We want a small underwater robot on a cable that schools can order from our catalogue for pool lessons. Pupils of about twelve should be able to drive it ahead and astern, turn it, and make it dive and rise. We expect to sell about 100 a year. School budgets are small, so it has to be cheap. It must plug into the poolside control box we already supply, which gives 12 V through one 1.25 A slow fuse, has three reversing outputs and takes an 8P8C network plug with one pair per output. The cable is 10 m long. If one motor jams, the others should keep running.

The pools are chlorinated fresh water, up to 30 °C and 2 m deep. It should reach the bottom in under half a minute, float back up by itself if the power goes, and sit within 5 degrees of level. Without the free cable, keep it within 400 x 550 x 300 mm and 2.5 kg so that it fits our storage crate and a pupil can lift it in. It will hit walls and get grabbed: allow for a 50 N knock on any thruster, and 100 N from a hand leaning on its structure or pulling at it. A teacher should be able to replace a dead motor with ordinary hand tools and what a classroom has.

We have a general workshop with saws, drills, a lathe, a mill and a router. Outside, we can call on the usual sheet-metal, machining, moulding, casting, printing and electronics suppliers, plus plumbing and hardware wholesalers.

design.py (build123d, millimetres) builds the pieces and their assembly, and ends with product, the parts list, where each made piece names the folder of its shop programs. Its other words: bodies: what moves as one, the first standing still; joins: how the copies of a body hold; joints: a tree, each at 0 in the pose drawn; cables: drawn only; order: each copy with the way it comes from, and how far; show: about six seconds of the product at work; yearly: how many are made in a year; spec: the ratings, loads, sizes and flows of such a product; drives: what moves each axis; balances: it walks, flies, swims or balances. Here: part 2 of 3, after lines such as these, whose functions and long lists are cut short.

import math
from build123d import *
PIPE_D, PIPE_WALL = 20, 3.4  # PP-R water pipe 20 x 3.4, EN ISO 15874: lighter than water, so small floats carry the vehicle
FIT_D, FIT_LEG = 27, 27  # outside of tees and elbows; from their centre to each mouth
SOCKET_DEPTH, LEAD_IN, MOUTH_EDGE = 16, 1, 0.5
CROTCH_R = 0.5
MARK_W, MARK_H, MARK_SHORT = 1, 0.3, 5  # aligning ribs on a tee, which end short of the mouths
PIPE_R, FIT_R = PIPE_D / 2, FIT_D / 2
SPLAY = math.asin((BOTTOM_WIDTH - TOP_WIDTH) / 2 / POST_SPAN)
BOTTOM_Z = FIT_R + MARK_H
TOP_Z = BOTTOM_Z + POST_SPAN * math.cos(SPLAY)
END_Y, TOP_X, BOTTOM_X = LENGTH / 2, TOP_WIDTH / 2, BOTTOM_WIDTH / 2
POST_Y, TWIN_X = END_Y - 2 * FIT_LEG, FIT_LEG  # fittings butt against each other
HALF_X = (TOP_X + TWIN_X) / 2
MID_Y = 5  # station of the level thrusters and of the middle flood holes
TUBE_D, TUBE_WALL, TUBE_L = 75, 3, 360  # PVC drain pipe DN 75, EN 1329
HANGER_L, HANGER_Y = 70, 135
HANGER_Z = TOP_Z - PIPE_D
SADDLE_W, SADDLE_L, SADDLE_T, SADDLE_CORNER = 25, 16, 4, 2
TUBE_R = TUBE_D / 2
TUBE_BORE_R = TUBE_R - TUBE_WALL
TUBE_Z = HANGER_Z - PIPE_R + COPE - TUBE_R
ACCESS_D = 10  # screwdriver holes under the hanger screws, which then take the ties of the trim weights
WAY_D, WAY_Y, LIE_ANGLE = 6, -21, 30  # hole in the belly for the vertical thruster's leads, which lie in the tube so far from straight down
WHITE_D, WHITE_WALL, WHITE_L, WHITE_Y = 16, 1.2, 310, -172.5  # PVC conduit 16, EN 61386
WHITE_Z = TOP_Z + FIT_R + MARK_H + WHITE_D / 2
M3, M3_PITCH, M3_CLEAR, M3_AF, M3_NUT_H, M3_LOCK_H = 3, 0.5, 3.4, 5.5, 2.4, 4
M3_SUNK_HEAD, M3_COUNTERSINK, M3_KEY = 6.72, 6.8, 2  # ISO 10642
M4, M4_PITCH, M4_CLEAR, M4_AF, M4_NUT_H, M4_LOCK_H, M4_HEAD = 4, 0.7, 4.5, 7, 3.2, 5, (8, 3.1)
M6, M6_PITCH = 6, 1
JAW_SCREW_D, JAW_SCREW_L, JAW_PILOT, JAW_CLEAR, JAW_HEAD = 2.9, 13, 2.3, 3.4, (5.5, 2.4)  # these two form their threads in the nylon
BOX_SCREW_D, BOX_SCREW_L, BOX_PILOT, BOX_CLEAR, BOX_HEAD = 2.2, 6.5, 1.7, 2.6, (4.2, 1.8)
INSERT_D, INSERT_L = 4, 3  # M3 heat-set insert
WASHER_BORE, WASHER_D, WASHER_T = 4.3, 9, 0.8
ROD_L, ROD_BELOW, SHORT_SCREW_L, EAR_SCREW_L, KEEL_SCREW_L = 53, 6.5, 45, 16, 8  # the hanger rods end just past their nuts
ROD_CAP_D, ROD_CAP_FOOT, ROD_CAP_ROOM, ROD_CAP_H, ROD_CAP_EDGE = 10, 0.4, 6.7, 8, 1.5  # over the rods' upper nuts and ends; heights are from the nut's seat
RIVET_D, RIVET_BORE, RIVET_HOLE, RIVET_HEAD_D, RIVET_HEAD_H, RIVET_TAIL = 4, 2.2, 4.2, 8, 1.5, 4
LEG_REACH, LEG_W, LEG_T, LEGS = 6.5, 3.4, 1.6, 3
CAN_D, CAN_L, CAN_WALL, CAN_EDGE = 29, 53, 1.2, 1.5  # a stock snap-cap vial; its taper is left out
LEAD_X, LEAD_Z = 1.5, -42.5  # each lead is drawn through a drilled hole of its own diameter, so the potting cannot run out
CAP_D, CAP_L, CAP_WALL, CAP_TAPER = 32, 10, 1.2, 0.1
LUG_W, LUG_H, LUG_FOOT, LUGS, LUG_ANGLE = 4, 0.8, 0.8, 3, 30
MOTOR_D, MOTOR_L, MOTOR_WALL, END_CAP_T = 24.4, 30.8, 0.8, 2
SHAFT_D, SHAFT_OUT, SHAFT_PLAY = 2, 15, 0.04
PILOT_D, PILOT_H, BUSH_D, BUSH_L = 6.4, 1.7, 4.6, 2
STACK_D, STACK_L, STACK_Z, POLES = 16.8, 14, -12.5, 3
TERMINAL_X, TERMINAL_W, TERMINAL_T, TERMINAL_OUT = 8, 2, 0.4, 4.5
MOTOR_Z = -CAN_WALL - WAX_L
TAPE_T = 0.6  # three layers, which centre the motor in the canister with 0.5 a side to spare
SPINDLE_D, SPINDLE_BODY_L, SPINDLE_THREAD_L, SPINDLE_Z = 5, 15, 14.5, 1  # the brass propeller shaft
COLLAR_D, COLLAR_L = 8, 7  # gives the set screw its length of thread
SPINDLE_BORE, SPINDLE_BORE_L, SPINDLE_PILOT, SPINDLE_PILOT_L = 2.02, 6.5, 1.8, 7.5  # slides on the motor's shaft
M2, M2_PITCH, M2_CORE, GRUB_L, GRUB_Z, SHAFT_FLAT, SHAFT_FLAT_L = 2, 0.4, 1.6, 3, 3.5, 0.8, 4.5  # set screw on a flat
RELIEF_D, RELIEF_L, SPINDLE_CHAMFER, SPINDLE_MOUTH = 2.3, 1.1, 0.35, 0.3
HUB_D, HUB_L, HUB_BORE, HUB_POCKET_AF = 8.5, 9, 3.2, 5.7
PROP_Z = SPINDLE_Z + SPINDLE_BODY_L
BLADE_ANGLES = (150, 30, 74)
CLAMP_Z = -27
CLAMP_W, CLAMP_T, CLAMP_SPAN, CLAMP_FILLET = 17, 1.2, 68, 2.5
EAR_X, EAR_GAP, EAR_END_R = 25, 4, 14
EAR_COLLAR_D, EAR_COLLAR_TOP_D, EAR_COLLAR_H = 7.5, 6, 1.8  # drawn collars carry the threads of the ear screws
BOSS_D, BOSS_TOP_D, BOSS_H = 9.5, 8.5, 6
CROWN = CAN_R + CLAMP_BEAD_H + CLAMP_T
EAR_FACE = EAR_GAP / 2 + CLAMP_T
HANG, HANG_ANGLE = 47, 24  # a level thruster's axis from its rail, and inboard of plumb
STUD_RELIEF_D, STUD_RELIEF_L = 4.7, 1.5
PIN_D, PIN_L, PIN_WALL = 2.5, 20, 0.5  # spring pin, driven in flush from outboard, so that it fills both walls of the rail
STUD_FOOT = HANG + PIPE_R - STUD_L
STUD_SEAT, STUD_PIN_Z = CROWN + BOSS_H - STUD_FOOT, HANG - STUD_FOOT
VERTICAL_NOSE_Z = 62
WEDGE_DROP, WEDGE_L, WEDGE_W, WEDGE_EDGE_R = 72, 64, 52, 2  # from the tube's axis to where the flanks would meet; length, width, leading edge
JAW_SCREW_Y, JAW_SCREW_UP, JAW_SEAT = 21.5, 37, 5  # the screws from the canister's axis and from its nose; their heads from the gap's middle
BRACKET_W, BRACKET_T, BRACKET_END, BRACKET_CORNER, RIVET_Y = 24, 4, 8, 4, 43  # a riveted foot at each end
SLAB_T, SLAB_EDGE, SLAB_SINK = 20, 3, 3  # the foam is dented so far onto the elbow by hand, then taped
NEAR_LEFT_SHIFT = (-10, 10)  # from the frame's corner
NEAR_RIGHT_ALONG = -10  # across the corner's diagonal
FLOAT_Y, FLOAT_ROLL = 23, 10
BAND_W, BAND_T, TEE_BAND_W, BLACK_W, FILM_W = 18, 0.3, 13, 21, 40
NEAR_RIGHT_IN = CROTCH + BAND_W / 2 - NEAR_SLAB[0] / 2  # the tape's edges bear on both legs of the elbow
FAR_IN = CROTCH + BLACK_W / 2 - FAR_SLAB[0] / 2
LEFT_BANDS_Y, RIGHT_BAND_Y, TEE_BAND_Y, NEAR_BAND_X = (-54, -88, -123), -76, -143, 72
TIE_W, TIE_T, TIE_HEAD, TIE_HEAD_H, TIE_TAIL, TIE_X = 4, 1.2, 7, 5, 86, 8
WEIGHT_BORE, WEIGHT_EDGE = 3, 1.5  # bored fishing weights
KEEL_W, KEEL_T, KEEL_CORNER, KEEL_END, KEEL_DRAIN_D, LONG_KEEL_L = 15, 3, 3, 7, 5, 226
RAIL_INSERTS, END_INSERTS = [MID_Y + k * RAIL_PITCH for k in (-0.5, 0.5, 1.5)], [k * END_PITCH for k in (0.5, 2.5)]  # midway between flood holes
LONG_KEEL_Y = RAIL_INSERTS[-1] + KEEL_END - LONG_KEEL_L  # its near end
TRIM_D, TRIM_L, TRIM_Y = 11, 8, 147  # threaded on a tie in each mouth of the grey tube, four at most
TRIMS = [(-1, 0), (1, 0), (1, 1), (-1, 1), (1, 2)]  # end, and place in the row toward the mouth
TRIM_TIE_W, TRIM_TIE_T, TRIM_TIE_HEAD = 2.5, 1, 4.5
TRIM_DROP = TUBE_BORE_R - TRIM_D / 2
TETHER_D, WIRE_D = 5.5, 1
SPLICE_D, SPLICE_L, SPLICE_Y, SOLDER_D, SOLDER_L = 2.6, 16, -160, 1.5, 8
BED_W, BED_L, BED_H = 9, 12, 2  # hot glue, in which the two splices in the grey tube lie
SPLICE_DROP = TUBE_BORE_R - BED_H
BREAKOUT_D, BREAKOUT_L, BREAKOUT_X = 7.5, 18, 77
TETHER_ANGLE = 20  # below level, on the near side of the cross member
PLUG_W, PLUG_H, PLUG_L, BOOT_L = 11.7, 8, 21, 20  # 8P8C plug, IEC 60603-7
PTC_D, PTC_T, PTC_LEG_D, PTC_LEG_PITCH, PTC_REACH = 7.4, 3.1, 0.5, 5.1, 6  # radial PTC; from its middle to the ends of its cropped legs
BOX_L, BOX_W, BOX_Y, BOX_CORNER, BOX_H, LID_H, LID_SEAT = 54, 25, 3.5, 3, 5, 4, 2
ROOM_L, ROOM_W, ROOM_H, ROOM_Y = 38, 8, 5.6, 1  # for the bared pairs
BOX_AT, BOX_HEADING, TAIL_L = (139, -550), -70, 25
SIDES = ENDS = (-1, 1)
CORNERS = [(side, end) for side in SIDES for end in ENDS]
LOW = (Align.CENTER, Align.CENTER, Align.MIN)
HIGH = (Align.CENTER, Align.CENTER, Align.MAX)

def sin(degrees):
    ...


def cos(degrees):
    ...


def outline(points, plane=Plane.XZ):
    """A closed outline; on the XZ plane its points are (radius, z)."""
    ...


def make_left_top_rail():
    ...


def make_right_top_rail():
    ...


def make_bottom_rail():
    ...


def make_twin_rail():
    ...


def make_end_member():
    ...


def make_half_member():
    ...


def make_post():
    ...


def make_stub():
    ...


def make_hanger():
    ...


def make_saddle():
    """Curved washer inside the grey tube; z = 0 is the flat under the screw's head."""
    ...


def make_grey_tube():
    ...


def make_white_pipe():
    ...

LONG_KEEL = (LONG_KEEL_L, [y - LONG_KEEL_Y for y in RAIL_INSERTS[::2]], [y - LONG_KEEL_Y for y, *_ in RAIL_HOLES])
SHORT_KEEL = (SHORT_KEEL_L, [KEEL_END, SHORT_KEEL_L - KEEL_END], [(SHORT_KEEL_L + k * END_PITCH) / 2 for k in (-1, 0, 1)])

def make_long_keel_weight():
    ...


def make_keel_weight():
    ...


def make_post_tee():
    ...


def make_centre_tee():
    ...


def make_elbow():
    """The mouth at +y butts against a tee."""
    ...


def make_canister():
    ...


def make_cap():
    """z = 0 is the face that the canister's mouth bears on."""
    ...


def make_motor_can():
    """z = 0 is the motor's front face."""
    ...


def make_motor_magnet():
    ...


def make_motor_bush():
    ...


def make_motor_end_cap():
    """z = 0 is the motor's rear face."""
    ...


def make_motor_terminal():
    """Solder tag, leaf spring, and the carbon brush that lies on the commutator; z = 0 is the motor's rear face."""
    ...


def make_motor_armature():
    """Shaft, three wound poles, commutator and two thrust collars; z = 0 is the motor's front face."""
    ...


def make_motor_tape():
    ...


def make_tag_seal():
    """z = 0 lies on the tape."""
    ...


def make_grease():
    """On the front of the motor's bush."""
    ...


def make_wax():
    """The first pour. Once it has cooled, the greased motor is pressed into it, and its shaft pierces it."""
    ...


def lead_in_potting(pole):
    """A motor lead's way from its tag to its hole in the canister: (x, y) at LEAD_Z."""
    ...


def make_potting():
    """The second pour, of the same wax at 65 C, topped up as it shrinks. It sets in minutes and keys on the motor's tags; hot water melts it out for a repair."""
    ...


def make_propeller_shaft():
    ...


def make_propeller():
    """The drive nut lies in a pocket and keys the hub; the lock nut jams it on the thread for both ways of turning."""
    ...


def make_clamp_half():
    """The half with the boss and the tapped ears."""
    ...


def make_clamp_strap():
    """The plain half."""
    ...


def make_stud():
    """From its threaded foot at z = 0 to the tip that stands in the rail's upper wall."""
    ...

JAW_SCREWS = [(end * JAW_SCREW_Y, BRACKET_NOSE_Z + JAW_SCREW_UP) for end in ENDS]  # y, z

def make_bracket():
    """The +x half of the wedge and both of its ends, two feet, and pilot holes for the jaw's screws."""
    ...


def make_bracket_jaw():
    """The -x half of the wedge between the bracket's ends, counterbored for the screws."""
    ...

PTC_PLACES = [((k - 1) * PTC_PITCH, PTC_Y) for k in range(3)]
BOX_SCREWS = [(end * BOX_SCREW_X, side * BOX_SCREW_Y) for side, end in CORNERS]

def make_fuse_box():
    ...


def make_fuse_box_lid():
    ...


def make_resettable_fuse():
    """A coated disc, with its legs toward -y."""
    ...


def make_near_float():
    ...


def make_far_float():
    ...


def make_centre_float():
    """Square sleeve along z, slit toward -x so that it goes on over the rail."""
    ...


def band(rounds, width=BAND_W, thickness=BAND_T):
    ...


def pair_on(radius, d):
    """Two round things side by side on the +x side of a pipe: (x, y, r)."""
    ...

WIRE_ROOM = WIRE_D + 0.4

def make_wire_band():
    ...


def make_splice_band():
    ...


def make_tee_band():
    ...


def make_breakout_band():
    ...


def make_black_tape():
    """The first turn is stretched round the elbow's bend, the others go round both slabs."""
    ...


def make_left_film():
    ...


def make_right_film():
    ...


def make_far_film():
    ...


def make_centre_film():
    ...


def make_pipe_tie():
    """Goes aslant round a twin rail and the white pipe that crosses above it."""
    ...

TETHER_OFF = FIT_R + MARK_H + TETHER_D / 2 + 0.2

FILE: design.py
def make_tether_tie():
    """Round a centre tee and the tether; its uncut tail points to the far end (+x)."""
    r = FIT_R + MARK_H
    head = ((r + TIE_T / 2 + TIE_HEAD_H / 2) * cos(35), (r + TIE_T / 2 + TIE_HEAD_H / 2) * sin(35))
    with BuildPart() as part:
        add(band([(0, 0, r), (-TETHER_OFF * cos(TETHER_ANGLE), -TETHER_OFF * sin(TETHER_ANGLE), TETHER_D / 2 + 0.3)], TIE_W, TIE_T))
        with Locations(Location(head, 35)):
            Box(TIE_HEAD_H, TIE_HEAD, TIE_HEAD)
        with Locations(Location(head, -2)):
            Box(TIE_TAIL, TIE_T, TIE_W, align=(Align.MIN, Align.CENTER, Align.CENTER))
    return part.part


def make_trim_tie():
    """Through the trim weights, round the lip of the grey tube and back through its access hole; x along the tube, y up from its axis."""
    bend, half = 0.3, TRIM_TIE_W / 2
    lip, hole = TUBE_L / 2, HANGER_Y + math.sqrt((ACCESS_D / 2) ** 2 - half ** 2)
    low, high = -TUBE_R, -TRIM_DROP - math.sqrt((WEIGHT_BORE / 2) ** 2 - half ** 2) - bend
    with BuildPart() as part:
        add(band([(lip - 0.1, low + 0.1, bend / 2), (lip - bend, high, bend), (hole + bend, high, bend), (hole + 0.1, low + 0.1, bend / 2)], TRIM_TIE_W, TRIM_TIE_T))
        with Locations(((lip + hole) / 2, low - TRIM_TIE_T / 2)):
            Box(TRIM_TIE_HEAD, TRIM_TIE_HEAD, TRIM_TIE_HEAD, align=(Align.CENTER, Align.MAX, Align.CENTER))
    return part.part


# ================================================================ other bought parts
def make_screw(d, length, head_d, head_h):
    """With a cross-recessed pan head."""
    r, head = d / 2, head_d / 2
    with BuildPart() as part:
        revolve(outline([(0, -length), (r - 0.5, -length), (r, 0.5 - length), (r, 0), (head, 0), (head, 0.45 * head_h), (0.6 * head, head_h), (0, head_h)]), Axis.Z)
        with Locations((0, 0, head_h)):
            for angle in (0, 90):
                Box(head, r / 2, head_h, rotation=(0, 0, angle), mode=Mode.SUBTRACT)
    return part.part


def make_countersunk_screw():
    """M3, with a hexagon socket; z = 0 is the top of its head."""
    r, head = M3 / 2, M3_SUNK_HEAD / 2
    with BuildPart() as part:
        revolve(outline([(0, -KEEL_SCREW_L), (r - 0.3, -KEEL_SCREW_L), (r, 0.3 - KEEL_SCREW_L), (r, r - head), (head, 0), (0, 0)]), Axis.Z)
        with BuildSketch():
            RegularPolygon(M3_KEY / 2, 6, major_radius=False)
        extrude(amount=-M3 / 2, mode=Mode.SUBTRACT)
    return part.part


def make_insert():
    with BuildPart() as part:
        Cylinder(INSERT_D / 2, INSERT_L, align=HIGH)
        Hole(M3 / 2)
    return part.part


def make_rivet():
    """As set: z = 0 is the bracket's face, x lies along the grey tube."""
    grip = BRACKET_T + TUBE_WALL
    with BuildPart() as part:
        with BuildSketch(Plane.XY.offset(-grip)):
            with PolarLocations(LEG_REACH / 2, LEGS):
                Rectangle(LEG_REACH, LEG_W)
        extrude(amount=-LEG_T)
        with Locations((0, 0, -BRACKET_T - TUBE_R)):
            Cylinder(TUBE_BORE_R, 4 * LEG_REACH, rotation=(0, 90, 0), mode=Mode.INTERSECT)
        Cylinder(RIVET_D / 2, grip + RIVET_TAIL, align=HIGH)
        revolve(outline([(0, 0), (RIVET_HEAD_D / 2, 0), (RIVET_HEAD_D / 2, RIVET_HEAD_H / 3), (RIVET_D / 2, RIVET_HEAD_H), (0, RIVET_HEAD_H)]), Axis.Z)
        Hole(RIVET_BORE / 2)
    return part.part


def make_pin():
    with BuildPart() as part:
        Cylinder(PIN_D / 2, PIN_L, align=HIGH)
        chamfer(part.edges().filter_by(GeomType.CIRCLE), PIN_WALL / 2)
        Hole(PIN_D / 2 - PIN_WALL)
        Box(PIN_D, PIN_WALL / 2, PIN_L, align=(Align.MIN, Align.CENTER, Align.MAX), mode=Mode.SUBTRACT)
    return part.part


def make_nut(d, across, height, collar=0):
    flat, corner = across / 2, across / 2 / cos(30)
    with BuildPart() as part:
        with BuildSketch():
            RegularPolygon(flat, 6, major_radius=False)
        extrude(amount=height)
        revolve(outline([(0, 0), (flat - 0.1, 0), (corner + 0.1, 0.5), (corner + 0.1, height - 0.5), (flat - 0.1, height), (0, height)]), Axis.Z, mode=Mode.INTERSECT)
        if collar:
            with Locations((0, 0, height)):
                Cone(flat - 0.15, flat - 0.55, collar, align=LOW)
        Hole(d / 2)
    return part.part


def make_washer():
    with BuildPart() as part:
        Cylinder(WASHER_D / 2, WASHER_T, align=LOW)
        Hole(WASHER_BORE / 2)
    return part.part


def make_rod_cap():
    """Pushed onto the upper nut of a hanger rod; z = 0 is the nut's seat."""
    with BuildPart() as part:
        with Locations((0, 0, ROD_CAP_FOOT)):
            Cylinder(ROD_CAP_D / 2, ROD_CAP_H - ROD_CAP_FOOT, align=LOW)
        fillet(part.edges().sort_by(Axis.Z)[-1], ROD_CAP_EDGE)
        with BuildSketch():
            RegularPolygon(M4_AF / 2, 6, major_radius=False)
        extrude(amount=ROD_CAP_ROOM, mode=Mode.SUBTRACT)
    return part.part


def make_rod(d, length):
    with BuildPart() as part:
        Cylinder(d / 2, length, align=HIGH)
        chamfer(part.edges().filter_by(GeomType.CIRCLE), d / 9)
    return part.part


def make_set_screw():
    with BuildPart() as part:
        Cylinder(M2 / 2, GRUB_L, align=HIGH)
        chamfer(part.edges().sort_by(Axis.Z)[0], M2_PITCH)
        with BuildSketch():
            RegularPolygon(0.45, 6, major_radius=False)
        extrude(amount=-0.8, mode=Mode.SUBTRACT)
    return part.part


def make_sleeve(d, length, bore):
    with BuildPart() as part:
        Cylinder(d / 2, length)
        chamfer(part.edges().filter_by(GeomType.CIRCLE), (d - bore) / 4)
        Hole(bore / 2)
    return part.part


def make_splice():
    """Two wire ends, twisted together and soldered."""
    with BuildPart() as part:
        Cylinder(SOLDER_D / 2, SOLDER_L)
    return part.part


def make_splice_bed():
    """About the grey tube's axis, and toward +x from it."""
    with BuildPart() as part:
        with BuildSketch():
            Circle(TUBE_BORE_R)
            with Locations((SPLICE_DROP, 0)):
                Rectangle(2 * BED_H, BED_W, align=(Align.MIN, Align.CENTER), mode=Mode.INTERSECT)
            with Locations([(SPLICE_DROP, side * SPLICE_D / 2) for side in SIDES]):
                Circle(SPLICE_D / 2, mode=Mode.SUBTRACT)
            with Locations((SPLICE_DROP, 0)):
                Rectangle(SPLICE_D / 2, SPLICE_D, mode=Mode.SUBTRACT)
        extrude(amount=BED_L / 2, both=True)
    return part.part


def make_weight(d, length):
    with BuildPart() as part:
        Cylinder(d / 2, length)
        chamfer(part.edges().filter_by(GeomType.CIRCLE), WEIGHT_EDGE)
        Hole(WEIGHT_BORE / 2)
    return part.part


def make_plug():
    """Boot, body and latch along x, from where the tether enters."""
    with BuildPart() as part:
        with BuildSketch(Plane.YZ):
            RectangleRounded(PLUG_H - 1, PLUG_H - 1, 3)
        with BuildSketch(Plane.YZ.offset(BOOT_L)):
            RectangleRounded(PLUG_W, PLUG_H, 1)
        loft()
        with Locations((BOOT_L, 0, 0)):
            Box(PLUG_L, PLUG_W, PLUG_H, align=(Align.MIN, Align.CENTER, Align.CENTER))
        nose, top = BOOT_L + PLUG_L, PLUG_H / 2
        extrude(outline([(nose, top - 1), (nose, top + 1), (nose - 15, top + 4), (nose - 15, top + 3), (nose - 3, top + 0.5), (nose - 3, top - 1)]), 1.6, both=True)
        with Locations((nose, 0, -top)):
            with GridLocations(1, 1.02, 1, 8):
                Box(8, 0.5, 2, mode=Mode.SUBTRACT)
    return part.part


# ================================================================ places
X, Y, Z = Vector(1, 0, 0), Vector(0, 1, 0), Vector(0, 0, 1)
ALONG_Y = Rot(0, 0, 90)


def placed(origin, x=None, y=None, z=None):
    """A place, from its origin and two of its axes."""
    x = y.cross(z) if x is None else x
    return Plane(origin, x_dir=x, z_dir=x.cross(y) if z is None else z).location


def post_up(side):
    return Vector(-side * math.sin(SPLAY), 0, math.cos(SPLAY))


def top(side, y):
    return Vector(side * TOP_X, y, TOP_Z)


def bottom(side, y):
    return Vector(side * BOTTOM_X, y, BOTTOM_Z)


def near(x):
    return Vector(x, -END_Y, TOP_Z)


def stud_way(side):
    return Vector(side * sin(HANG_ANGLE), 0, cos(HANG_ANGLE))


def pin_way(side):
    """Outboard, square to the stud."""
    return Vector(side * cos(HANG_ANGLE), 0, -sin(HANG_ANGLE))


def diagonal(side, end):
    return Vector(side, end, 0).normalized()


def point(place, x, y, z):
    return (place * Pos(x, y, z)).position


# Left, right and vertical thruster: z along the shaft, y the way that its leads leave (along the stud)
NAMES = ("left", "right", "vertical")
SHAFT_WAYS, STUD_WAYS = [Y, Y, -Z], [stud_way(-1), stud_way(1), -Y]
NOSES = [top(side, MID_Y - CLAMP_Z) - stud_way(side) * HANG for side in SIDES] + [Vector(0, 0, VERTICAL_NOSE_Z)]
THRUSTERS = [placed(nose, y=stud, z=shaft) for nose, stud, shaft in zip(NOSES, STUD_WAYS, SHAFT_WAYS)]
MOTORS = [t * Pos(0, 0, MOTOR_Z) for t in THRUSTERS]
PROPELLERS = [t * Pos(0, 0, PROP_Z) * Rot(0, 0, angle) for t, angle in zip(THRUSTERS, BLADE_ANGLES)]
CLAMPS = [t * Pos(0, 0, CLAMP_Z) * Rot(-90, 0, 0) for t in THRUSTERS[:2]]
KEEL_Z = BOTTOM_Z - PIPE_R - KEEL_T
KEELS = [Pos(-BOTTOM_X, LONG_KEEL_Y, KEEL_Z) * ALONG_Y, Pos(BOTTOM_X, RAIL_INSERTS[0] - KEEL_END, KEEL_Z) * ALONG_Y, Pos(END_INSERTS[0] - KEEL_END, -END_Y, KEEL_Z)]
KEEL_SCREWS = [place * Pos(x, 0, 0) * Rot(180, 0, 0) for place, (_, screws, _) in zip(KEELS, (LONG_KEEL, SHORT_KEEL, SHORT_KEEL)) for x in screws]
TOP_ELBOWS = {(side, end): placed(top(side, end * END_Y), x=X * -side, y=Y * -end) for side, end in CORNERS}

# Corner floats: where each pair of slabs lies, x across their width, outward except at the near left
NEAR_FLOATS = [placed(top(-1, -END_Y) + NEAR_LEFT_SHIFT, x=X, z=Z),
               placed(top(1, -END_Y) - diagonal(1, -1) * NEAR_RIGHT_IN + diagonal(1, 1) * NEAR_RIGHT_ALONG, x=diagonal(1, -1), z=Z)]
FAR_FLOATS = [placed(top(side, END_Y) - diagonal(side, 1) * FAR_IN, x=diagonal(side, 1), z=Z) for side in SIDES]
ABOVE_AND_BELOW = [Rot(flip, 0, 0) * Pos(0, 0, FIT_R - SLAB_SINK) for flip in (0, 180)]
CENTRE_FLOAT = Pos(-TWIN_X, FLOAT_Y, TOP_Z) * Rot(0, FLOAT_ROLL, 0) * Rot(90, 0, 0)


def round_rail(angle):
    """The way out from a lengthwise pipe, in degrees from straight up toward +x."""
    return Vector(sin(angle), 0, cos(angle))


def round_member(angle):
    """The way out from the near cross member, in degrees down from its near side."""
    return Vector(0, -cos(angle), -sin(angle))


def in_tube(y, lift, pole):
    """One wire of the pair that lies in the grey tube, beside the trim weights."""
    return Vector(0, y, TUBE_Z) + round_rail(180 - LIE_ANGLE) * (SPLICE_DROP - lift) + round_rail(90 - LIE_ANGLE) * (pole * SPLICE_D / 2)


TEE_WIRE_ANGLE = 15
SPLICE_BANDS = [placed(top(side, y), x=-stud_way(side), z=Y) for side, y in zip(SIDES, (LEFT_BANDS_Y[0], RIGHT_BAND_Y))]
SPLICES = [place * Pos(x, y, 0) for place in SPLICE_BANDS for x, y, _ in pair_on(PIPE_R, SPLICE_D)]
SPLICES += [placed(in_tube(SPLICE_Y, 0, pole), x=X, z=Y) for pole in SIDES]
BREAKOUT = placed(near(BREAKOUT_X) + round_member(TETHER_ANGLE) * (PIPE_R + BREAKOUT_D / 2), x=round_member(TETHER_ANGLE), z=X)
FUSE_BOX = Pos(*BOX_AT, BOX_H) * Rot(0, 0, BOX_HEADING)
PLUG = FUSE_BOX * Pos(BOX_L / 2 + TAIL_L, 0, PLUG_H / 2 - BOX_H)

if __name__ == "__main__":
    post_tee, centre_tee, elbow, stub, post = make_post_tee(), make_centre_tee(), make_elbow(), make_stub(), make_post()
    bottom_rail, twin_rail, end_member, half_member, hanger = make_bottom_rail(), make_twin_rail(), make_end_member(), make_half_member(), make_hanger()
    canister, cap, wax, grease, potting, motor_tape = make_canister(), make_cap(), make_wax(), make_grease(), make_potting(), make_motor_tape()
    can, magnet, bush, end_cap = make_motor_can(), make_motor_magnet(), make_motor_bush(), make_motor_end_cap()
    terminal, armature, spindle, propeller = make_motor_terminal(), make_motor_armature(), make_propeller_shaft(), make_propeller()
    clamp_half, clamp_strap, stud, pin, saddle = make_clamp_half(), make_clamp_strap(), make_stud(), make_pin(), make_saddle()
    rod, short_screw, ear_screw, rivet = make_rod(M4, ROD_L), make_screw(M4, SHORT_SCREW_L, *M4_HEAD), make_screw(M4, EAR_SCREW_L, *M4_HEAD), make_rivet()
    frame_nut, washer, rod_cap = make_nut(M4, M4_AF, M4_NUT_H, M4_LOCK_H - M4_NUT_H), make_washer(), make_rod_cap()
    drive_nut, lock_nut = make_nut(M3, M3_AF, M3_NUT_H), make_nut(M3, M3_AF, M3_NUT_H, M3_LOCK_H - M3_NUT_H)
    near_float, far_float, black_tape = make_near_float(), make_far_float(), make_black_tape()
    short_keel, insert, keel_screw = make_keel_weight(), make_insert(), make_countersunk_screw()
    trim_weight, trim_tie = make_weight(TRIM_D, TRIM_L), make_trim_tie()
    bracket_screw, box_screw = make_screw(JAW_SCREW_D, JAW_SCREW_L, *JAW_HEAD), make_screw(BOX_SCREW_D, BOX_SCREW_L, *BOX_HEAD)
    wire_band, splice_band, pipe_tie = make_wire_band(), make_splice_band(), make_pipe_tie()
    splice, splice_sleeve = make_splice(), make_sleeve(SPLICE_D, SPLICE_L, SOLDER_D)
    set_screw, tag_seal, fuse, far_film = make_set_screw(), make_tag_seal(), make_resettable_fuse(), make_far_film()
    FLIP, HALVES = Rot(180, 0, 0), [Rot(0, 0, 0), Rot(0, 0, 180)]

    assembly = Compound(children=[
        *[Pos(bottom(s, 0)) * ALONG_Y * bottom_rail for s in SIDES],  # Bottom rail
        Pos(top(-1, 0)) * ALONG_Y * make_left_top_rail(),  # Left top rail-1
        Pos(top(1, 0)) * ALONG_Y * make_right_top_rail(),  # Right top rail-1
        *[Pos(s * TWIN_X, 0, TOP_Z) * ALONG_Y * twin_rail for s in SIDES],  # Twin rail
        *[Pos(0, e * END_Y, BOTTOM_Z) * end_member for e in ENDS],  # End member
        *[Pos(s * HALF_X, e * END_Y, TOP_Z) * half_member for s, e in CORNERS],  # Half member
        *[placed((top(s, e * POST_Y) + bottom(s, e * POST_Y)) / 2, x=post_up(s), z=Y) * post for s, e in CORNERS],  # Post
        *[Pos(ring(s, e * (END_Y - FIT_LEG))) * ALONG_Y * stub for ring in (bottom, top) for s, e in CORNERS],  # Stub
        *[Pos(0, e * END_Y, TOP_Z) * stub for e in ENDS],  # Stub
        *[placed(bottom(s, e * POST_Y), x=Y * -e, y=post_up(s)) * post_tee for s, e in CORNERS],  # Bottom tee
        *[placed(top(s, e * POST_Y), x=Y * -e, y=-post_up(s)) * post_tee for s, e in CORNERS],  # Top tee
        *[placed((s * TWIN_X, e * END_Y, TOP_Z), x=X * s, y=Y * -e) * centre_tee for s, e in CORNERS],  # Centre tee
        *[placed(bottom(s, e * END_Y), x=X * -s, y=Y * -e) * elbow for s, e in CORNERS],  # Bottom elbow
        *[place * elbow for place in TOP_ELBOWS.values()],  # Top elbow
        KEELS[0] * make_long_keel_weight(),  # Long keel weight-1
        *[place * short_keel for place in KEELS[1:]],  # Keel weight
        *[place * Pos(0, 0, -KEEL_T) * insert for place in KEEL_SCREWS],  # Keel insert
        *[place * Pos(0, 0, (M3_SUNK_HEAD - M3_COUNTERSINK) / 2) * keel_screw for place in KEEL_SCREWS],  # Keel screw

        *[Pos(0, e * HANGER_Y, HANGER_Z) * hanger for e in ENDS],  # Hanger
        Pos(0, 0, TUBE_Z) * ALONG_Y * make_grey_tube(),  # Grey tube-1
        Pos(0, WHITE_Y, WHITE_Z) * make_white_pipe(),  # White pipe-1
        Pos(0, 0, TUBE_Z) * make_bracket(),  # Bracket-1
        Pos(0, 0, TUBE_Z) * make_bracket_jaw(),  # Bracket jaw-1
        *[Pos(s * TWIN_X, e * HANGER_Y, HANGER_Z - PIPE_R - ROD_BELOW + ROD_L) * rod for s, e in CORNERS],  # Hanger rod
        *[Pos(0, e * HANGER_Y, TUBE_Z + TUBE_BORE_R - SADDLE_T) * saddle for e in ENDS],  # Saddle
        *[Pos(0, e * HANGER_Y, TUBE_Z + TUBE_BORE_R - SADDLE_T) * FLIP * short_screw for e in ENDS],  # Short screw
        *[Pos(0, e * HANGER_Y, HANGER_Z + PIPE_R) * washer for e in ENDS],  # Washer
        *[Pos(s * TWIN_X, e * HANGER_Y, TOP_Z + PIPE_R) * frame_nut for s, e in CORNERS],  # Frame nut
        *[Pos(s * TWIN_X, e * HANGER_Y, TOP_Z + PIPE_R) * rod_cap for s, e in CORNERS],  # Rod cap
        *[Pos(0, e * HANGER_Y, HANGER_Z + PIPE_R + WASHER_T) * frame_nut for e in ENDS],  # Frame nut
        *[Pos(s * TWIN_X, e * HANGER_Y, HANGER_Z - PIPE_R) * FLIP * frame_nut for s, e in CORNERS],  # Frame nut
        *[placed((0, e * RIVET_Y, TUBE_Z - TUBE_R - BRACKET_T), x=Y * e, z=-Z) * rivet for e in ENDS],  # Rivet
        *[placed((0, e * (TRIM_Y + k * TRIM_L), TUBE_Z - TRIM_DROP), x=X, z=Y) * trim_weight for e, k in TRIMS],  # Trim weight
        *[placed(Z * TUBE_Z, x=Y * e, y=Z) * trim_tie for e in ENDS],  # Trim tie

        *[t * canister for t in THRUSTERS],  # Canister
        *[t * Pos(0, 0, -CAN_L) * Rot(0, 0, LUG_ANGLE) * cap for t in THRUSTERS],  # Cap
        *[t * wax for t in THRUSTERS],  # Wax
        *[m * Pos(0, 0, PILOT_H) * grease for m in MOTORS],  # Grease
        *[t * potting for t in THRUSTERS],  # Potting
        *[m * motor_tape for m in MOTORS],  # Motor tape
        *[m * half * Pos(TERMINAL_X, 0, -MOTOR_L - TAPE_T) * tag_seal for m in MOTORS for half in HALVES],  # Tag seal
        *[m * can for m in MOTORS],  # Motor can
        *[m * Pos(0, 0, STACK_Z) * half * magnet for m in MOTORS for half in HALVES],  # Motor magnet
        *[m * Pos(0, 0, z) * bush for m in MOTORS for z in (PILOT_H - BUSH_L, -MOTOR_L)],  # Motor bush
        *[m * Pos(0, 0, -MOTOR_L) * end_cap for m in MOTORS],  # Motor end cap
        *[m * Pos(0, 0, -MOTOR_L) * half * terminal for m in MOTORS for half in HALVES],  # Motor terminal
        *[m * armature for m in MOTORS],  # Motor armature
        *[t * Pos(0, 0, SPINDLE_Z) * spindle for t in THRUSTERS],  # Propeller shaft
        *[t * Pos(SHAFT_FLAT + GRUB_L, 0, SPINDLE_Z + GRUB_Z) * Rot(0, 90, 0) * set_screw for t in THRUSTERS],  # Set screw
        *[p * propeller for p in PROPELLERS],  # Propeller
        *[p * Pos(0, 0, HUB_L - M3_NUT_H) * drive_nut for p in PROPELLERS],  # Drive nut
        *[p * Pos(0, 0, HUB_L) * lock_nut for p in PROPELLERS],  # Lock nut

        *[c * clamp_half for c in CLAMPS],  # Clamp half
        *[c * FLIP * clamp_strap for c in CLAMPS],  # Clamp strap
        *[c * Pos(s * EAR_X, 0, -EAR_FACE) * FLIP * ear_screw for c in CLAMPS for s in SIDES],  # Ear screw
        *[c * Pos(0, 0, STUD_FOOT) * stud for c in CLAMPS],  # Stud
        *[placed(top(s, MID_Y) + pin_way(s) * PIPE_R, x=stud_way(s), z=pin_way(s)) * pin for s in SIDES],  # Stud pin
        *[placed((-JAW_SEAT, y, TUBE_Z + z), x=Y, z=-X) * bracket_screw for y, z in JAW_SCREWS],  # Bracket screw

        *[f * level * near_float for f in NEAR_FLOATS for level in ABOVE_AND_BELOW],  # Near float
        *[f * level * far_float for f in FAR_FLOATS for level in ABOVE_AND_BELOW],  # Far float
        CENTRE_FLOAT * make_centre_float(),  # Centre float-1
        *[placed(top(s, END_Y), x=diagonal(s, 1), y=Z) * black_tape for s in SIDES],  # Black tape
        TOP_ELBOWS[-1, -1] * make_left_film(),  # Left film-1
        TOP_ELBOWS[1, -1] * make_right_film(),  # Right film-1
        *[TOP_ELBOWS[s, 1] * far_film for s in SIDES],  # Far film
        CENTRE_FLOAT * make_centre_film(),  # Centre film-1

        *[place * splice for place in SPLICES],  # Splice
        *[place * splice_sleeve for place in SPLICES],  # Splice sleeve
        placed((0, SPLICE_Y, TUBE_Z), x=round_rail(180 - LIE_ANGLE), z=Y) * make_splice_bed(),  # Splice bed-1
        BREAKOUT * make_sleeve(BREAKOUT_D, BREAKOUT_L, TETHER_D),  # Breakout sleeve-1
        PLUG * make_plug(),  # Tether plug-1
        FUSE_BOX * make_fuse_box(),  # Fuse box-1
        FUSE_BOX * make_fuse_box_lid(),  # Fuse box lid-1
        *[FUSE_BOX * Pos(x, y) * fuse for x, y in PTC_PLACES],  # Resettable fuse
        *[FUSE_BOX * Pos(x, y, LID_SEAT) * box_screw for x, y in BOX_SCREWS],  # Box screw
        *[place * splice_band for place in SPLICE_BANDS],  # Splice band
        *[placed(top(-1, y), x=-stud_way(-1), z=Y) * wire_band for y in LEFT_BANDS_Y[1:]],  # Wire band
        placed(near(-NEAR_BAND_X), x=round_member(TETHER_ANGLE), z=X) * wire_band,  # Wire band-3
        placed(top(1, TEE_BAND_Y), x=round_rail(TEE_WIRE_ANGLE), z=Y) * make_tee_band(),  # Tee band-1
        placed(near(NEAR_BAND_X), x=round_member(TETHER_ANGLE), z=X) * make_breakout_band(),  # Breakout band-1
        *[placed((s * TWIN_X, WHITE_Y, TOP_Z), x=diagonal(1, 1), y=Z) * pipe_tie for s in SIDES],  # Pipe tie
        placed(near(TIE_X), x=Y, y=Z) * make_tether_tie(),  # Tether tie-1
    ])


# ================================================================ wiring
PAIRS = ("green", "blue", "orange")


def cable(d, finish, points, first=None, last=None):
    """A cable through points of the frame; first and last are the ways in which its ends point."""
    points = [Vector(p) for p in points]
    runs = [(b - a).normalized() for a, b in zip(points, points[1:])]
    ways = [first or runs[0], *[(a + b).normalized() for a, b in zip(runs, runs[1:])], last or runs[-1]]
    return {"d": d, "finish": finish, "through": [["frame", [round(v, 2) for v in p], [round(v, 3) for v in w]] for p, w in zip(points, ways)]}


def tether():
    floor, under = TETHER_D / 2, BOTTOM_Z - PIPE_R - TETHER_D / 2
    lying = [(115, -484, floor), (98, -449, floor), (67, -419, floor), (36, -390, floor), (20, -354, floor), (20, -302, floor), (17, -260, floor),
             (-4, -217, under), (-35, -186, floor), (-95, -148, floor), (-158, -113, under), (-206, -79, floor), (-260, -22, floor),
             (-314, 14, floor), (-354, 48, floor), (-371, 84, floor), (-362, 113, floor)]
    rising = [(-338, 127, 8), (-299, 120, 22), (-245, 71, 52), (-207, 35, 85), (-179, 14, 132), (-168, 6, 178), (-171, 4, 210), (-175, -4, 234),
              (-167, -24, 246), (-146, -57, 248), (-106, -100, 254), (-66, -141, 259), (-33, -174, 257), (-14, -202, 247)]
    turns = [(-7, -70, 5), (-4, -25, 1), (-3, 20, 0), (-3, 65, 0), (-4, 110, 0), (-6, 155, 0), (-9, 200, 0), (-13, 245, 0), (-19, 290, 1), (-20, 330, 3),
             (-13, 5, 6), (-3, TETHER_ANGLE, 5)]  # x, angle, lift off the tees
    hitch = [near(x) + round_member(angle) * (TETHER_OFF + lift) for x, angle, lift in turns]
    along = [near(x) + round_member(TETHER_ANGLE) * TETHER_OFF for x in (TIE_X, 30, 2 * FIT_LEG - 2)]
    return cable(TETHER_D, "light grey plastic", [*through_grip(-1), *lying, *rising, *hitch, *along, *[point(BREAKOUT, 0, 0, end * BREAKOUT_L / 2) for end in ENDS]], last=X)


def through_grip(end):
    """The jacket, from where it ends in the fuse box out through a cord grip."""
    return [point(FUSE_BOX, end * x, 0, 0) for x in (ROOM_L / 2, BOX_L / 2, BOX_L / 2 + 2)]


def tail():
    """The tether's last length, from the fuse box to the plug."""
    return cable(TETHER_D, "light grey plastic", [*through_grip(1), PLUG.position], last=FUSE_BOX.x_axis.direction)


def box_wires(k):
    """One pair in the fuse box: the white wire runs through, the coloured one is cut and soldered to the legs of its fuse."""
    level, beside, (x, y) = (k - 1) * WIRE_ROOM, WIRE_ROOM / 2, PTC_PLACES[k]
    wires = [cable(WIRE_D, "white plastic", [point(FUSE_BOX, end * ROOM_L / 2, -beside, level) for end in ENDS])]
    for end in ENDS:
        leg = x + end * PTC_LEG_PITCH / 2
        way = [(end * ROOM_L / 2, beside, level), (leg + end * (y - PTC_REACH - beside), beside, level), (leg, y - PTC_REACH, 0)]
        wires += [cable(WIRE_D, f"{PAIRS[k]} plastic", [point(FUSE_BOX, *at) for at in way], last=FUSE_BOX.y_axis.direction)]
    return wires


def on_rail(side, y, angle, radius, pole):
    """One wire of a pair that runs along a top side rail."""
    return top(side, y) + round_rail(angle) * radius + round_rail(angle + 90) * (pole * WIRE_ROOM / 2)


def on_member(x, angle, radius, pole):
    return near(x) + round_member(angle) * radius + round_member(angle + 90) * (pole * WIRE_ROOM / 2)


ON_PIPE, ON_FITTING = pair_on(PIPE_R, WIRE_ROOM)[0][0], pair_on(FIT_R + MARK_H, WIRE_ROOM)[0][0]


def splice_end(k, pole, end):
    """Into a splice's sleeve and up to the solder."""
    return [point(SPLICES[2 * k + (pole > 0)], 0, 0, end * length / 2) for length in (SPLICE_L, SOLDER_L)]


def pair_wire(k, pole):
    """One wire of the tether, from the breakout sleeve to its splice."""
    start = point(BREAKOUT, (1.5, 0, -1.5)[k], pole * WIRE_ROOM / 2, BREAKOUT_L / 2)
    out = BREAKOUT_X + BREAKOUT_L / 2
    if k == 0:  # back under the centre tees, inside the left corner and along the left rail
        under = 180 - HANG_ANGLE
        way = [start + X * 3, *[on_member(x, a, r, pole) for x, a, r in (
            (out + 9, 38, 16), (out + 8, 65, 16), (out, 82, 16), (50, 85, 19), (10, 85, 23), (-12, 75, 25), (-28, 40, 19), (-42, TETHER_ANGLE, ON_FITTING + 0.3),
            (-54, TETHER_ANGLE, ON_FITTING), (-NEAR_BAND_X + BAND_W / 2, TETHER_ANGLE, ON_PIPE), (-NEAR_BAND_X - BAND_W / 2, TETHER_ANGLE, ON_PIPE),
            (-94, 25, 12), (-106, 50, 14.5), (-115, 80, 15.5), (-122, 115, 16.5))],
            *[on_rail(-1, y, a, r, pole) for y, a, r in (
                (-201, 122, 17.5), (-186, 116, 16.6), (-163, 112, 16), (-146, 118, 16.8), (-138, 140, 15.2),
                (LEFT_BANDS_Y[2] - BAND_W / 2, under, ON_PIPE), (LEFT_BANDS_Y[2] + BAND_W / 2, under, ON_PIPE), (LEFT_BANDS_Y[1] + BAND_W / 2, under, ON_PIPE))]]
    elif k == 1:  # round the outside of the right corner, over the tee and under the right rail
        centre, r = top(1, -END_Y) + Vector(-1, 1) * (FIT_R + CROTCH_R), FIT_D + CROTCH_R + BAND_T + WIRE_D
        way = [start + X * 3, *[on_member(x, 0, ON_FITTING + 0.8, pole) for x in (100, 110)],
               *[centre + Vector(sin(a), -cos(a)) * r - Z * (pole * WIRE_ROOM / 2) for a in (0, 30, 60, 90)],
               *[on_rail(1, y, a, r, pole) for y, a, r in (
                   (-186, 85, ON_FITTING + 0.3), (-173, 65, ON_FITTING + 0.3), (-161, 32, ON_FITTING + 0.3), (TEE_BAND_Y - TEE_BAND_W / 2, TEE_WIRE_ANGLE, ON_FITTING),
                   (TEE_BAND_Y + TEE_BAND_W / 2, TEE_WIRE_ANGLE, ON_FITTING), (-128, -15, 13), (-119, -60, 12), (-108, -110, 12), (-96, -148, 11.8))]]
    else:  # down into the mouth of the grey tube
        way = [start + X * 3, *[on_member(x, a, r, pole) for x, a, r in ((out + 8, 50, 13), (out + 5, 95, 16), (out - 3, 108, 24))],
               Vector(52 + pole * SPLICE_D / 2, -203, 165), in_tube(-196, 10, pole) + X * 12, in_tube(-182, 1, pole)]
    colour = PAIRS[k] if pole > 0 else "white"
    return cable(WIRE_D, f"{colour} plastic", [start, *way, *splice_end(k, pole, -1)], X, Y)


def motor_lead(k, pole):
    """From a motor's tag through the potting and the canister's side to its splice."""
    way = [point(THRUSTERS[k], x, y, LEAD_Z) for x, y in lead_in_potting(pole)]
    if k < 2:
        rail = HANG - pair_on(PIPE_R, SPLICE_D)[0][0]
        way += [point(THRUSTERS[k], pole * x, y, LEAD_Z - back) for x, y, back in ((LEAD_X, 22, 0.5), (LEAD_X, 31, 6), (SPLICE_D / 2, rail, 18))]
        return cable(WIRE_D, f"{('green', 'blue')[k] if pole > 0 else 'white'} plastic", [*way, *splice_end(k, pole, 1)], STUD_WAYS[k], -Y)
    bend = 3 * WIRE_D  # up the bracket's channel, through the tube's belly and past the near rivet
    way += [Vector(pole * LEAD_X, y, z) for y, z in ((WAY_Y + bend, VERTICAL_NOSE_Z - LEAD_Z), (WAY_Y, VERTICAL_NOSE_Z - LEAD_Z + bend), (WAY_Y, TUBE_Z - TUBE_R), (WAY_Y, TUBE_Z - TUBE_BORE_R + 1))]
    way += [in_tube(y, lift, pole) - X * aside for y, lift, aside in ((-28, 4, 9), (-45, 2, 0), (-70, 0, 0))]
    return cable(WIRE_D, f"{'orange' if pole > 0 else 'white'} plastic", [*way, *splice_end(k, pole, 1)], -Y, -Y)


# ================================================================ joins and order of assembly
def copies(name, *numbers):
    return [f"{name}-{n}" for n in numbers]


def put(names, way=None, travel=None):
    step = {"put": [names] if isinstance(names, str) else names}
    return step if way is None else {**step, "from": list(way), "travel": travel}


def formed(name, how):
    return {"put": [name], "in_place": how}


def corner(side, end):
    return CORNERS.index((side, end)) + 1


def rail_name(ring, side):
    return f"Bottom rail-{SIDES.index(side) + 1}" if ring == "Bottom" else ("Left top rail-1", "Right top rail-1")[side > 0]


def stub_name(ring, side, end):
    return f"Stub-{corner(side, end) + (len(CORNERS) if ring == 'Top' else 0)}"


def socket_joins():
    """Every pipe and stub is socket-fused: its end and the socket are heated for 5 s at 260 C and pushed home.
    Sockets that one step shuts are heated together in a jig, which also squares the frame."""
    pairs = []
    for side, end in CORNERS:
        n, e = corner(side, end), ENDS.index(end) + 1
        for ring, member in (("Bottom", f"End member-{e}"), ("Top", f"Half member-{n}")):
            tee, elbow, stub = f"{ring} tee-{n}", f"{ring} elbow-{n}", stub_name(ring, side, end)
            pairs += [(rail_name(ring, side), tee), (f"Post-{n}", tee), (stub, tee), (stub, elbow), (member, elbow)]
        pairs += [(name, f"Centre tee-{n}") for name in (f"Half member-{n}", f"Twin rail-{SIDES.index(side) + 1}", f"Stub-{2 * len(CORNERS) + e}")]
    return [[a, b, "weld"] for a, b in pairs]


def thruster_joins(n):
    jaws = ("Bracket-1", "Bracket jaw-1") if NAMES[n - 1] == "vertical" else (f"Clamp half-{n}", f"Clamp strap-{n}")
    return [[f"Cap-{n}", f"Canister-{n}", "snap"], [f"Motor tape-{n}", f"Motor can-{n}", "glue"],
            *[[seal, f"Motor tape-{n}", "glue"] for seal in copies("Tag seal", 2 * n - 1, 2 * n)], *[[jaw, f"Canister-{n}", "clamp"] for jaw in jaws]]


def stud_joins(side):
    n = SIDES.index(side) + 1
    return [[f"Stud-{n}", rail_name("Top", side), "press"], [f"Stud pin-{n}", f"Stud-{n}", "press"]]


TAPED = {  # each band of tape or tie, and what it is wound round
    "Splice band-1": ["Left top rail-1", *copies("Splice sleeve", 1, 2)], "Splice band-2": ["Right top rail-1", *copies("Splice sleeve", 3, 4)],
    "Wire band-1": ["Left top rail-1"], "Wire band-2": ["Left top rail-1"], "Wire band-3": ["Half member-1"], "Tee band-1": ["Top tee-3"],
    "Breakout band-1": ["Half member-3", "Breakout sleeve-1"], "Tether tie-1": ["Centre tee-3"],
    "Pipe tie-1": ["White pipe-1", "Twin rail-1"], "Pipe tie-2": ["White pipe-1", "Twin rail-2"],
    **{f"Trim tie-{n}": ["Grey tube-1", *[f"Trim weight-{k}" for k, (at, _) in enumerate(TRIMS, 1) if at == end]] for n, end in enumerate(ENDS, 1)},
}
CORNER_FLOATS = [  # the upper and the lower slab, and the adhesive tapes that bind them to their elbow, whose bend the tapes lock on
    (copies("Near float", 1, 2), ["Left film-1"]), (copies("Near float", 3, 4), ["Right film-1"]),
    (copies("Far float", 1, 2), ["Far film-1", "Black tape-1"]), (copies("Far float", 3, 4), ["Far film-2", "Black tape-2"])]
INSERTS = {f"Keel insert-{2 * k + n}": name for k, name in enumerate(("Bottom rail-1", "Bottom rail-2", "End member-1")) for n in (1, 2)}  # and their pipes
PUSH = SOCKET_DEPTH + 4


def rail_steps(ring, side):
    steps = [put(rail_name(ring, side))]
    for end in ENDS:
        tee, elbow = [f"{ring} {fitting}-{corner(side, end)}" for fitting in ("tee", "elbow")]
        steps += [put(name, Y * end, PUSH) for name in (tee, stub_name(ring, side, end), elbow)]
    return steps


def side_steps(side, name):
    return [{"group": f"{name} top", "steps": rail_steps("Top", side)},
            {"group": f"{name} side", "steps": [*rail_steps("Bottom", side), put([f"Post-{corner(side, end)}" for end in ENDS], post_up(side), PUSH),
                                                put(f"@{name} top", post_up(side), PUSH)]}]


def twin_steps(side, name):
    return {"group": f"{name} twin", "steps": [put(f"Twin rail-{SIDES.index(side) + 1}"), *[put(f"Centre tee-{corner(side, end)}", Y * end, PUSH) for end in ENDS]]}


def motor_parts(n):
    return [f"Motor can-{n}", f"Motor end cap-{n}", f"Motor armature-{n}", *[f"Motor {name}-{k}" for name in ("magnet", "bush", "terminal") for k in (2 * n - 1, 2 * n)]]


def thruster_steps(n):
    name, shaft, stud = NAMES[n - 1], SHAFT_WAYS[n - 1], STUD_WAYS[n - 1]
    if name == "vertical":
        mount = [put(f"@{name} thruster", -X, TUBE_D), put("Bracket jaw-1", -X, WEDGE_W), put(copies("Bracket screw", 1, 2), -X, PUSH)]
    else:
        mount = [{"group": f"{name} mount", "steps": [put(f"Clamp half-{n}"), put(f"Stud-{n}", stud, 10)]},
                 put(f"@{name} mount", -stud, PIPE_D + 2), put(f"Stud pin-{n}", pin_way(SIDES[n - 1]), PIN_L + 2),
                 put(f"@{name} thruster", -stud, CAN_D), put(f"Clamp strap-{n}", -stud, PUSH), put(copies("Ear screw", 2 * n - 1, 2 * n), -stud, PUSH)]
    return [
        {"group": f"{name} motor", "steps": [put(motor_parts(n)), formed(f"Motor tape-{n}", "wound"),
                                             *[formed(seal, "poured") for seal in copies("Tag seal", 2 * n - 1, 2 * n)], put(f"Grease-{n}", shaft, SHAFT_OUT)]},
        {"group": f"{name} propeller", "steps": [
            put(f"Propeller shaft-{n}"), *[put(f"{piece}-{n}", shaft, SPINDLE_THREAD_L + 2) for piece in ("Propeller", "Drive nut", "Lock nut")]]},
        {"group": f"{name} thruster", "steps": [
            put(f"Canister-{n}"), formed(f"Wax-{n}", "poured"), put(f"@{name} motor", -shaft, CAN_L + SHAFT_OUT), formed(f"Potting-{n}", "poured"),
            put(f"Cap-{n}", -shaft, CAP_L + 2), put(f"@{name} propeller", shaft, SHAFT_OUT), put(f"Set screw-{n}", stud.cross(shaft), 5)]},
        *mount]


def tied(*names):
    return [formed(name, "tied" if "tie" in name else "wound") for name in names]


ORDER = [
    *side_steps(-1, "left"), *side_steps(1, "right"), twin_steps(-1, "left"), twin_steps(1, "right"),
    put("@left side"), put(copies("End member", 1, 2), X, PUSH), put(copies("Half member", 1, 2), X, PUSH), put("@left twin", X, PUSH),
    put(copies("Stub", 9, 10), X, PUSH), put("@right twin", X, PUSH), put(copies("Half member", 3, 4), X, PUSH), put("@right side", X, PUSH),
    put(list(INSERTS), -Z, 5), put(["Long keel weight-1", *copies("Keel weight", 1, 2)], -Z, 5), put(copies("Keel screw", *range(1, len(INSERTS) + 1)), -Z, 10),
    {"put": ["Centre float-1"], "path": [[22, 0, -4], [0, 0, -50]]}, *tied("Centre film-1"),
    put(copies("Hanger", 1, 2), -Z, PUSH), put(copies("Hanger rod", 1, 2, 3, 4), Z, 2 * PIPE_D + 8),
    put(copies("Frame nut", 7, 8, 9, 10), -Z, 10), put(copies("Frame nut", 1, 2, 3, 4), Z, 12), put(copies("Rod cap", 1, 2, 3, 4), Z, 10),
    {"group": "tube", "steps": [put("Grey tube-1"), put("Bracket-1", -Z, PUSH), put(copies("Rivet", 1, 2), -Z, 12)]},
    put("@tube", -Z, PUSH), *[{"put": [f"Saddle-{n}"], "path": [[0, 0, -5], [0, end * (TUBE_L / 2 - HANGER_Y + SADDLE_L), 0]]} for n, end in enumerate(ENDS, 1)],
    put(copies("Short screw", 1, 2), -Z, TUBE_D + SHORT_SCREW_L), put(copies("Washer", 1, 2), Z, 25), put(copies("Frame nut", 5, 6), Z, 25),
    *thruster_steps(1), *thruster_steps(2), *thruster_steps(3), formed("Splice bed-1", "poured"),
    *[step for n, way in enumerate([-stud_way(-1)] * 2 + [-stud_way(1)] * 2 + [-Y] * 2, 1)
      for step in ({"group": f"splice {n}", "steps": [put(f"Splice-{n}"), put(f"Splice sleeve-{n}", Y, SPLICE_L)]}, put(f"@splice {n}", way, 30))],
    put("Breakout sleeve-1", -Y, 10), put("Tether plug-1", Z, 10),
    {"group": "fuse box", "steps": [put("Fuse box-1"), put(copies("Resettable fuse", 1, 2, 3), Z, 10), put("Fuse box lid-1", Z, 10), put(copies("Box screw", 1, 2, 3, 4), Z, 12)]},
    put("@fuse box", Z, 10),
    *tied("Breakout band-1", "Tether tie-1", "Tee band-1", *copies("Splice band", 1, 2), *copies("Wire band", 1, 2, 3)),
    *[step for (upper, lower), tapes in CORNER_FLOATS for step in (put(upper, Z, 10), put(lower, -Z, 10), *tied(*tapes))],
    put("White pipe-1", Z, 10), *tied(*copies("Pipe tie", 1, 2)),
    *[put(f"Trim weight-{n}", Y * end, 5 * TRIM_L) for n, (end, _) in enumerate(TRIMS, 1)], *tied(*copies("Trim tie", 1, 2)),
]


def made(folder, material, finish, **more):
    return {"folder": folder, "material": material, "finish": finish, **more}


def bought(name, material, finish, grams, **more):
    return {"bought": name, "material": material, "finish": finish, "grams": grams, **more}


def thread(male, d, pitch, start, end):
    return {"male": male, "d": d, "pitch": pitch, "from": list(start), "to": list(end)}


GREEN, RED, ORANGE, FOAM, DYED = "#2f9c5c plastic", "#d23a45 plastic", "#d9601f plastic", "#a9ddd6 plastic", "#55585e plastic"
MOTOR = "DC motor 370 size, carbon brushes, 12 V, 5400 rpm, 6 mN m and 0.39 A continuous, 1.1 A stalled"
TEE, ELBOW = [f"PP-R socket-fusion {fitting} 20, EN ISO 15874-3" for fitting in ("tee", "90 degree elbow")]
CLAMP = f"two-screw pipe clamp {CAN_D}, A2"
WHITE_TAPE = dict(name="PVC insulating tape, white", material="PVC", finish="white plastic", grams=0.5, flexible=True)
CLEAR_TAPE = dict(name="adhesive tape, clear", material="PET", finish="clear", flexible=True)
HOT_GLUE = dict(name="hot-melt glue, EVA resin", material="EVA resin", finish="#e6e2d0 plastic")
STAINLESS, ALUMINIUM = "stainless steel 304", "aluminium 5052-H32"
PROPELLER_JOINTS = [f"{name} propeller" for name in NAMES]

product = {
    "name": "Pipe-frame tethered underwater robot for schools",
    "yearly": 100,
    "pieces": {
        # They are coloured through, as PP holds no paint for long
        "Bottom rail": made("bottom_rail", "PP", GREEN),
        "Left top rail": made("left_top_rail", "PP", GREEN),
        "Right top rail": made("right_top_rail", "PP", GREEN),
        "Twin rail": made("twin_rail", "PP", GREEN),
        "End member": made("end_member", "PP", GREEN),
        "Half member": made("half_member", "PP", GREEN),
        "Post": made("post", "PP", ORANGE),
        "Stub": made("stub", "PP", GREEN),
        "Hanger": made("hanger", "PP", GREEN),
        "Bottom tee": bought(f"{TEE}, orange-red", "PP", "#d9482b plastic", 17),
        "Top tee": bought(f"{TEE}, red", "PP", RED, 17),
        "Centre tee": bought(f"{TEE}, red", "PP", RED, 17),
        "Bottom elbow": bought(f"{ELBOW}, green", "PP", GREEN, 12),
        "Top elbow": bought(f"{ELBOW}, red", "PP", RED, 12),
        "Grey tube": made("grey_tube", "PVC", "#55585e plastic"),
        "White pipe": made("white_pipe", "PVC", "#d5d6dc plastic"),
        "Bracket": made("bracket", "PA12", DYED),
        "Bracket jaw": made("bracket_jaw", "PA12", DYED),
        "Long keel weight": made("long_keel_weight", STAINLESS, "stainless steel"),
        "Keel weight": made("keel_weight", STAINLESS, "stainless steel"),
        "Fuse box": made("fuse_box", "PA12", "light grey plastic"),
        "Fuse box lid": made("fuse_box_lid", "PA12", "light grey plastic"),
        "Saddle": made("saddle", "PA12", "white plastic"),
        "Canister": bought(f"snap-cap vial {CAN_D} x {CAN_L}", "PP", "#8f9294 plastic", 5.5),
        "Cap": bought(f"snap cap for vial {CAN_D}", "LDPE", "#a9b1ac plastic", 1.7),
        "Propeller shaft": made("propeller_shaft", "brass C360", "brass",
                                threads=[thread(True, M3, M3_PITCH, Z * (SPINDLE_BODY_L + RELIEF_L), Z * (SPINDLE_BODY_L + SPINDLE_THREAD_L)),
                                         thread(False, M2, M2_PITCH, (SPINDLE_BORE / 2, 0, GRUB_Z), (COLLAR_D / 2, 0, GRUB_Z))]),
        "Propeller": made("propeller", "PA12", "#dfe4e4 plastic"),  # printed, as stock boat propellers are too coarse for the motor
        "Stud": made("stud", STAINLESS, "stainless steel", threads=[thread(True, M6, M6_PITCH, Z * 0, Z * (STUD_SEAT - STUD_RELIEF_L))]),
        "Clamp half": bought(f"{CLAMP}: half with M6 boss", STAINLESS, "stainless steel", 14.3,
                             threads=[thread(False, M6, M6_PITCH, Z * (CROWN - CLAMP_T), Z * (CROWN + BOSS_H)),
                                      *[thread(False, M4, M4_PITCH, (side * EAR_X, 0, EAR_GAP / 2), (side * EAR_X, 0, EAR_FACE + EAR_COLLAR_H)) for side in SIDES]]),
        "Clamp strap": bought(f"{CLAMP}: plain half", STAINLESS, "stainless steel", 12.2),
        "Near float": made("near_float", "foam", FOAM),  # both slabs are rigid closed-cell polystyrene
        "Far float": made("far_float", "foam", FOAM),
        "Centre float": made("centre_float", "foam", "#ff7a3c plastic"),  # closed-cell polyethylene
        "Motor can": bought(MOTOR, "steel DC01", "zinc steel", 16),
        "Motor magnet": bought(MOTOR, "ferrite", "dark grey paint", 4.7),
        "Motor bush": bought(MOTOR, "sintered bronze", "bronze", 0.2),
        "Motor end cap": bought(MOTOR, "PA6-GF30", "white plastic", 1.5),
        "Motor terminal": bought(MOTOR, "phosphor bronze", "brass", 0.1),
        "Motor armature": bought(MOTOR, "electrical steel M400-50A", "copper", 19),
        "Motor tape": bought("PVC insulating tape, black", "PVC", "black plastic", 2.9, flexible=True),
        "Tag seal": bought(**HOT_GLUE, grams=0.03),
        "Splice bed": bought(**HOT_GLUE, grams=0.2),
        "Wax": bought("soft sealing wax", "wax", "#d8d2b8 plastic", 3.1),
        "Potting": bought("soft sealing wax", "wax", "#d8d2b8 plastic", 7.8),
        "Grease": bought("petroleum jelly", "grease", "#e0c878 plastic", 0.1),
        **{name: {"bought": kind, "material": STAINLESS, "finish": "stainless steel"} for name, kind in {
            "Hanger rod": f"ROD M4x{ROD_L}", "Short screw": f"ISO7045 M4x{SHORT_SCREW_L}", "Ear screw": f"ISO7045 M4x{EAR_SCREW_L}",
            "Bracket screw": f"TAPPING {JAW_SCREW_D}x{JAW_SCREW_L}", "Keel screw": f"ISO10642 M3x{KEEL_SCREW_L}",
            "Box screw": f"TAPPING {BOX_SCREW_D}x{BOX_SCREW_L}", "Frame nut": "ISO10511 M4", "Washer": "ISO7089 M4",
            "Set screw": f"ISO4026 M2x{GRUB_L}", "Drive nut": "ISO4032 M3", "Lock nut": "ISO10511 M3"}.items()},
        "Rivet": bought(f"load-spreading blind rivet {RIVET_D} x 19, three legs", ALUMINIUM, "aluminium", 0.6, set=True),
        "Stud pin": bought(f"spring pin ISO 8752 {PIN_D} x {PIN_L}, A2", "stainless spring steel 301", "stainless steel", 0.5),
        "Rod cap": bought("push-on cap for M4 nut", "LDPE", "black plastic", 0.3),
        "Keel insert": {"bought": f"INSERT M3x{INSERT_L}", "material": "brass C360", "finish": "brass"},
        "Resettable fuse": bought("resettable PTC fuse, radial, 60 V, holds 0.4 A, trips at 0.8 A", "epoxy", "#d9b23a plastic", 0.3),
        "Trim weight": bought("bored brass fishing weight 5.5 g", "brass C360", "brass", 5.5),
        "Splice": bought("solder splice terminal", "copper", "tin", 0.1),
        "Splice sleeve": bought("heat-shrink sleeve, sealed with hot glue", "PVC", "black plastic", 0.1),
        "Breakout sleeve": bought("wide heat-shrink sleeve, sealed with hot glue", "PVC", "light grey plastic", 0.5),
        "Tether plug": bought("8P8C network plug with boot, 12 V, 1.5 A a pin", "PC", "light grey plastic", 4),
        **{name: bought(**WHITE_TAPE) for name in ("Splice band", "Wire band", "Tee band", "Breakout band")},
        **{name: bought(**CLEAR_TAPE, grams=grams) for name, grams in {"Left film": 4.3, "Right film": 4.6, "Far film": 1.4, "Centre film": 2.1}.items()},
        "Black tape": bought("PVC insulating tape, black", "PVC", "black plastic", 1.3, flexible=True),
        "Pipe tie": bought("nylon cable tie 4 x 200", "PA6", "black plastic", 1, flexible=True),
        "Trim tie": bought("nylon cable tie 2.5 x 140", "PA6", "black plastic", 0.4, flexible=True),
        "Tether tie": bought("nylon cable tie 4 x 200", "PA6", "black plastic", 1.3, flexible=True),
    },
    "bodies": {"frame": [], **{joint: [f"{piece}-{n}" for piece in ("Motor armature", "Propeller shaft", "Set screw", "Drive nut", "Propeller", "Lock nut")]
                               for n, joint in enumerate(PROPELLER_JOINTS, 1)}},
    "joins": [*socket_joins(), *[join for n in (1, 2, 3) for join in thruster_joins(n)], *[join for side in SIDES for join in stud_joins(side)],
              *[[name, held, "tie"] for name, all_held in TAPED.items() for held in all_held],  # the bands are adhesive tape wound round
              *[[tape, name, "glue"] for slabs, tapes in CORNER_FLOATS for tape in tapes for name in slabs],
              *[[name, host, "press"] for name, host in INSERTS.items()],  # melted in
              *[[f"Rod cap-{n}", f"Frame nut-{n}", "press"] for n in range(1, len(CORNERS) + 1)],
              ["Centre float-1", "Twin rail-1", "press"],  # the slit foam is sprung over the rail and taped shut
              ["Centre film-1", "Centre float-1", "glue"],
              *[["Splice bed-1", name, "glue"] for name in ("Grey tube-1", *copies("Splice sleeve", 5, 6))],
              *[[f"Splice sleeve-{n}", f"Splice-{n}", "glue"] for n in range(1, len(SPLICES) + 1)]],
    "joints": [{"name": joint, "type": "hinge", "on": "frame", "moves": joint, "at": list(nose), "axis": list(way)}
               for joint, nose, way in zip(PROPELLER_JOINTS, NOSES, SHAFT_WAYS)],
    # Direct drive; rated is the motor's continuous torque, peak its stall behind tether and fuse, speed that in water. The 42 x 15 propeller
    # (KQ 0.009, KT 0.09) settles at 3700 rpm: with the wax's drag it takes 4.8 mN m and 0.33 A, and pushes 1.1 N; a level thruster keeps half
    # of that against its canister and clamp. In a dive the canister takes a quarter and the cutwater a fifth of the rest: 0.65 N are left against
    # 0.2 N of lift, for about 10 cm/s, and 45 mL of air would have to stay in the frame to stop it.
    "drives": [{"joint": joint, "by": [f"Motor can-{n}", f"Motor armature-{n}"], "rated": 0.006, "peak": 0.016, "speed": 3700 * 6, "brake": False}
               for n, joint in enumerate(PROPELLER_JOINTS, 1)],
    "balances": True,  # it swims
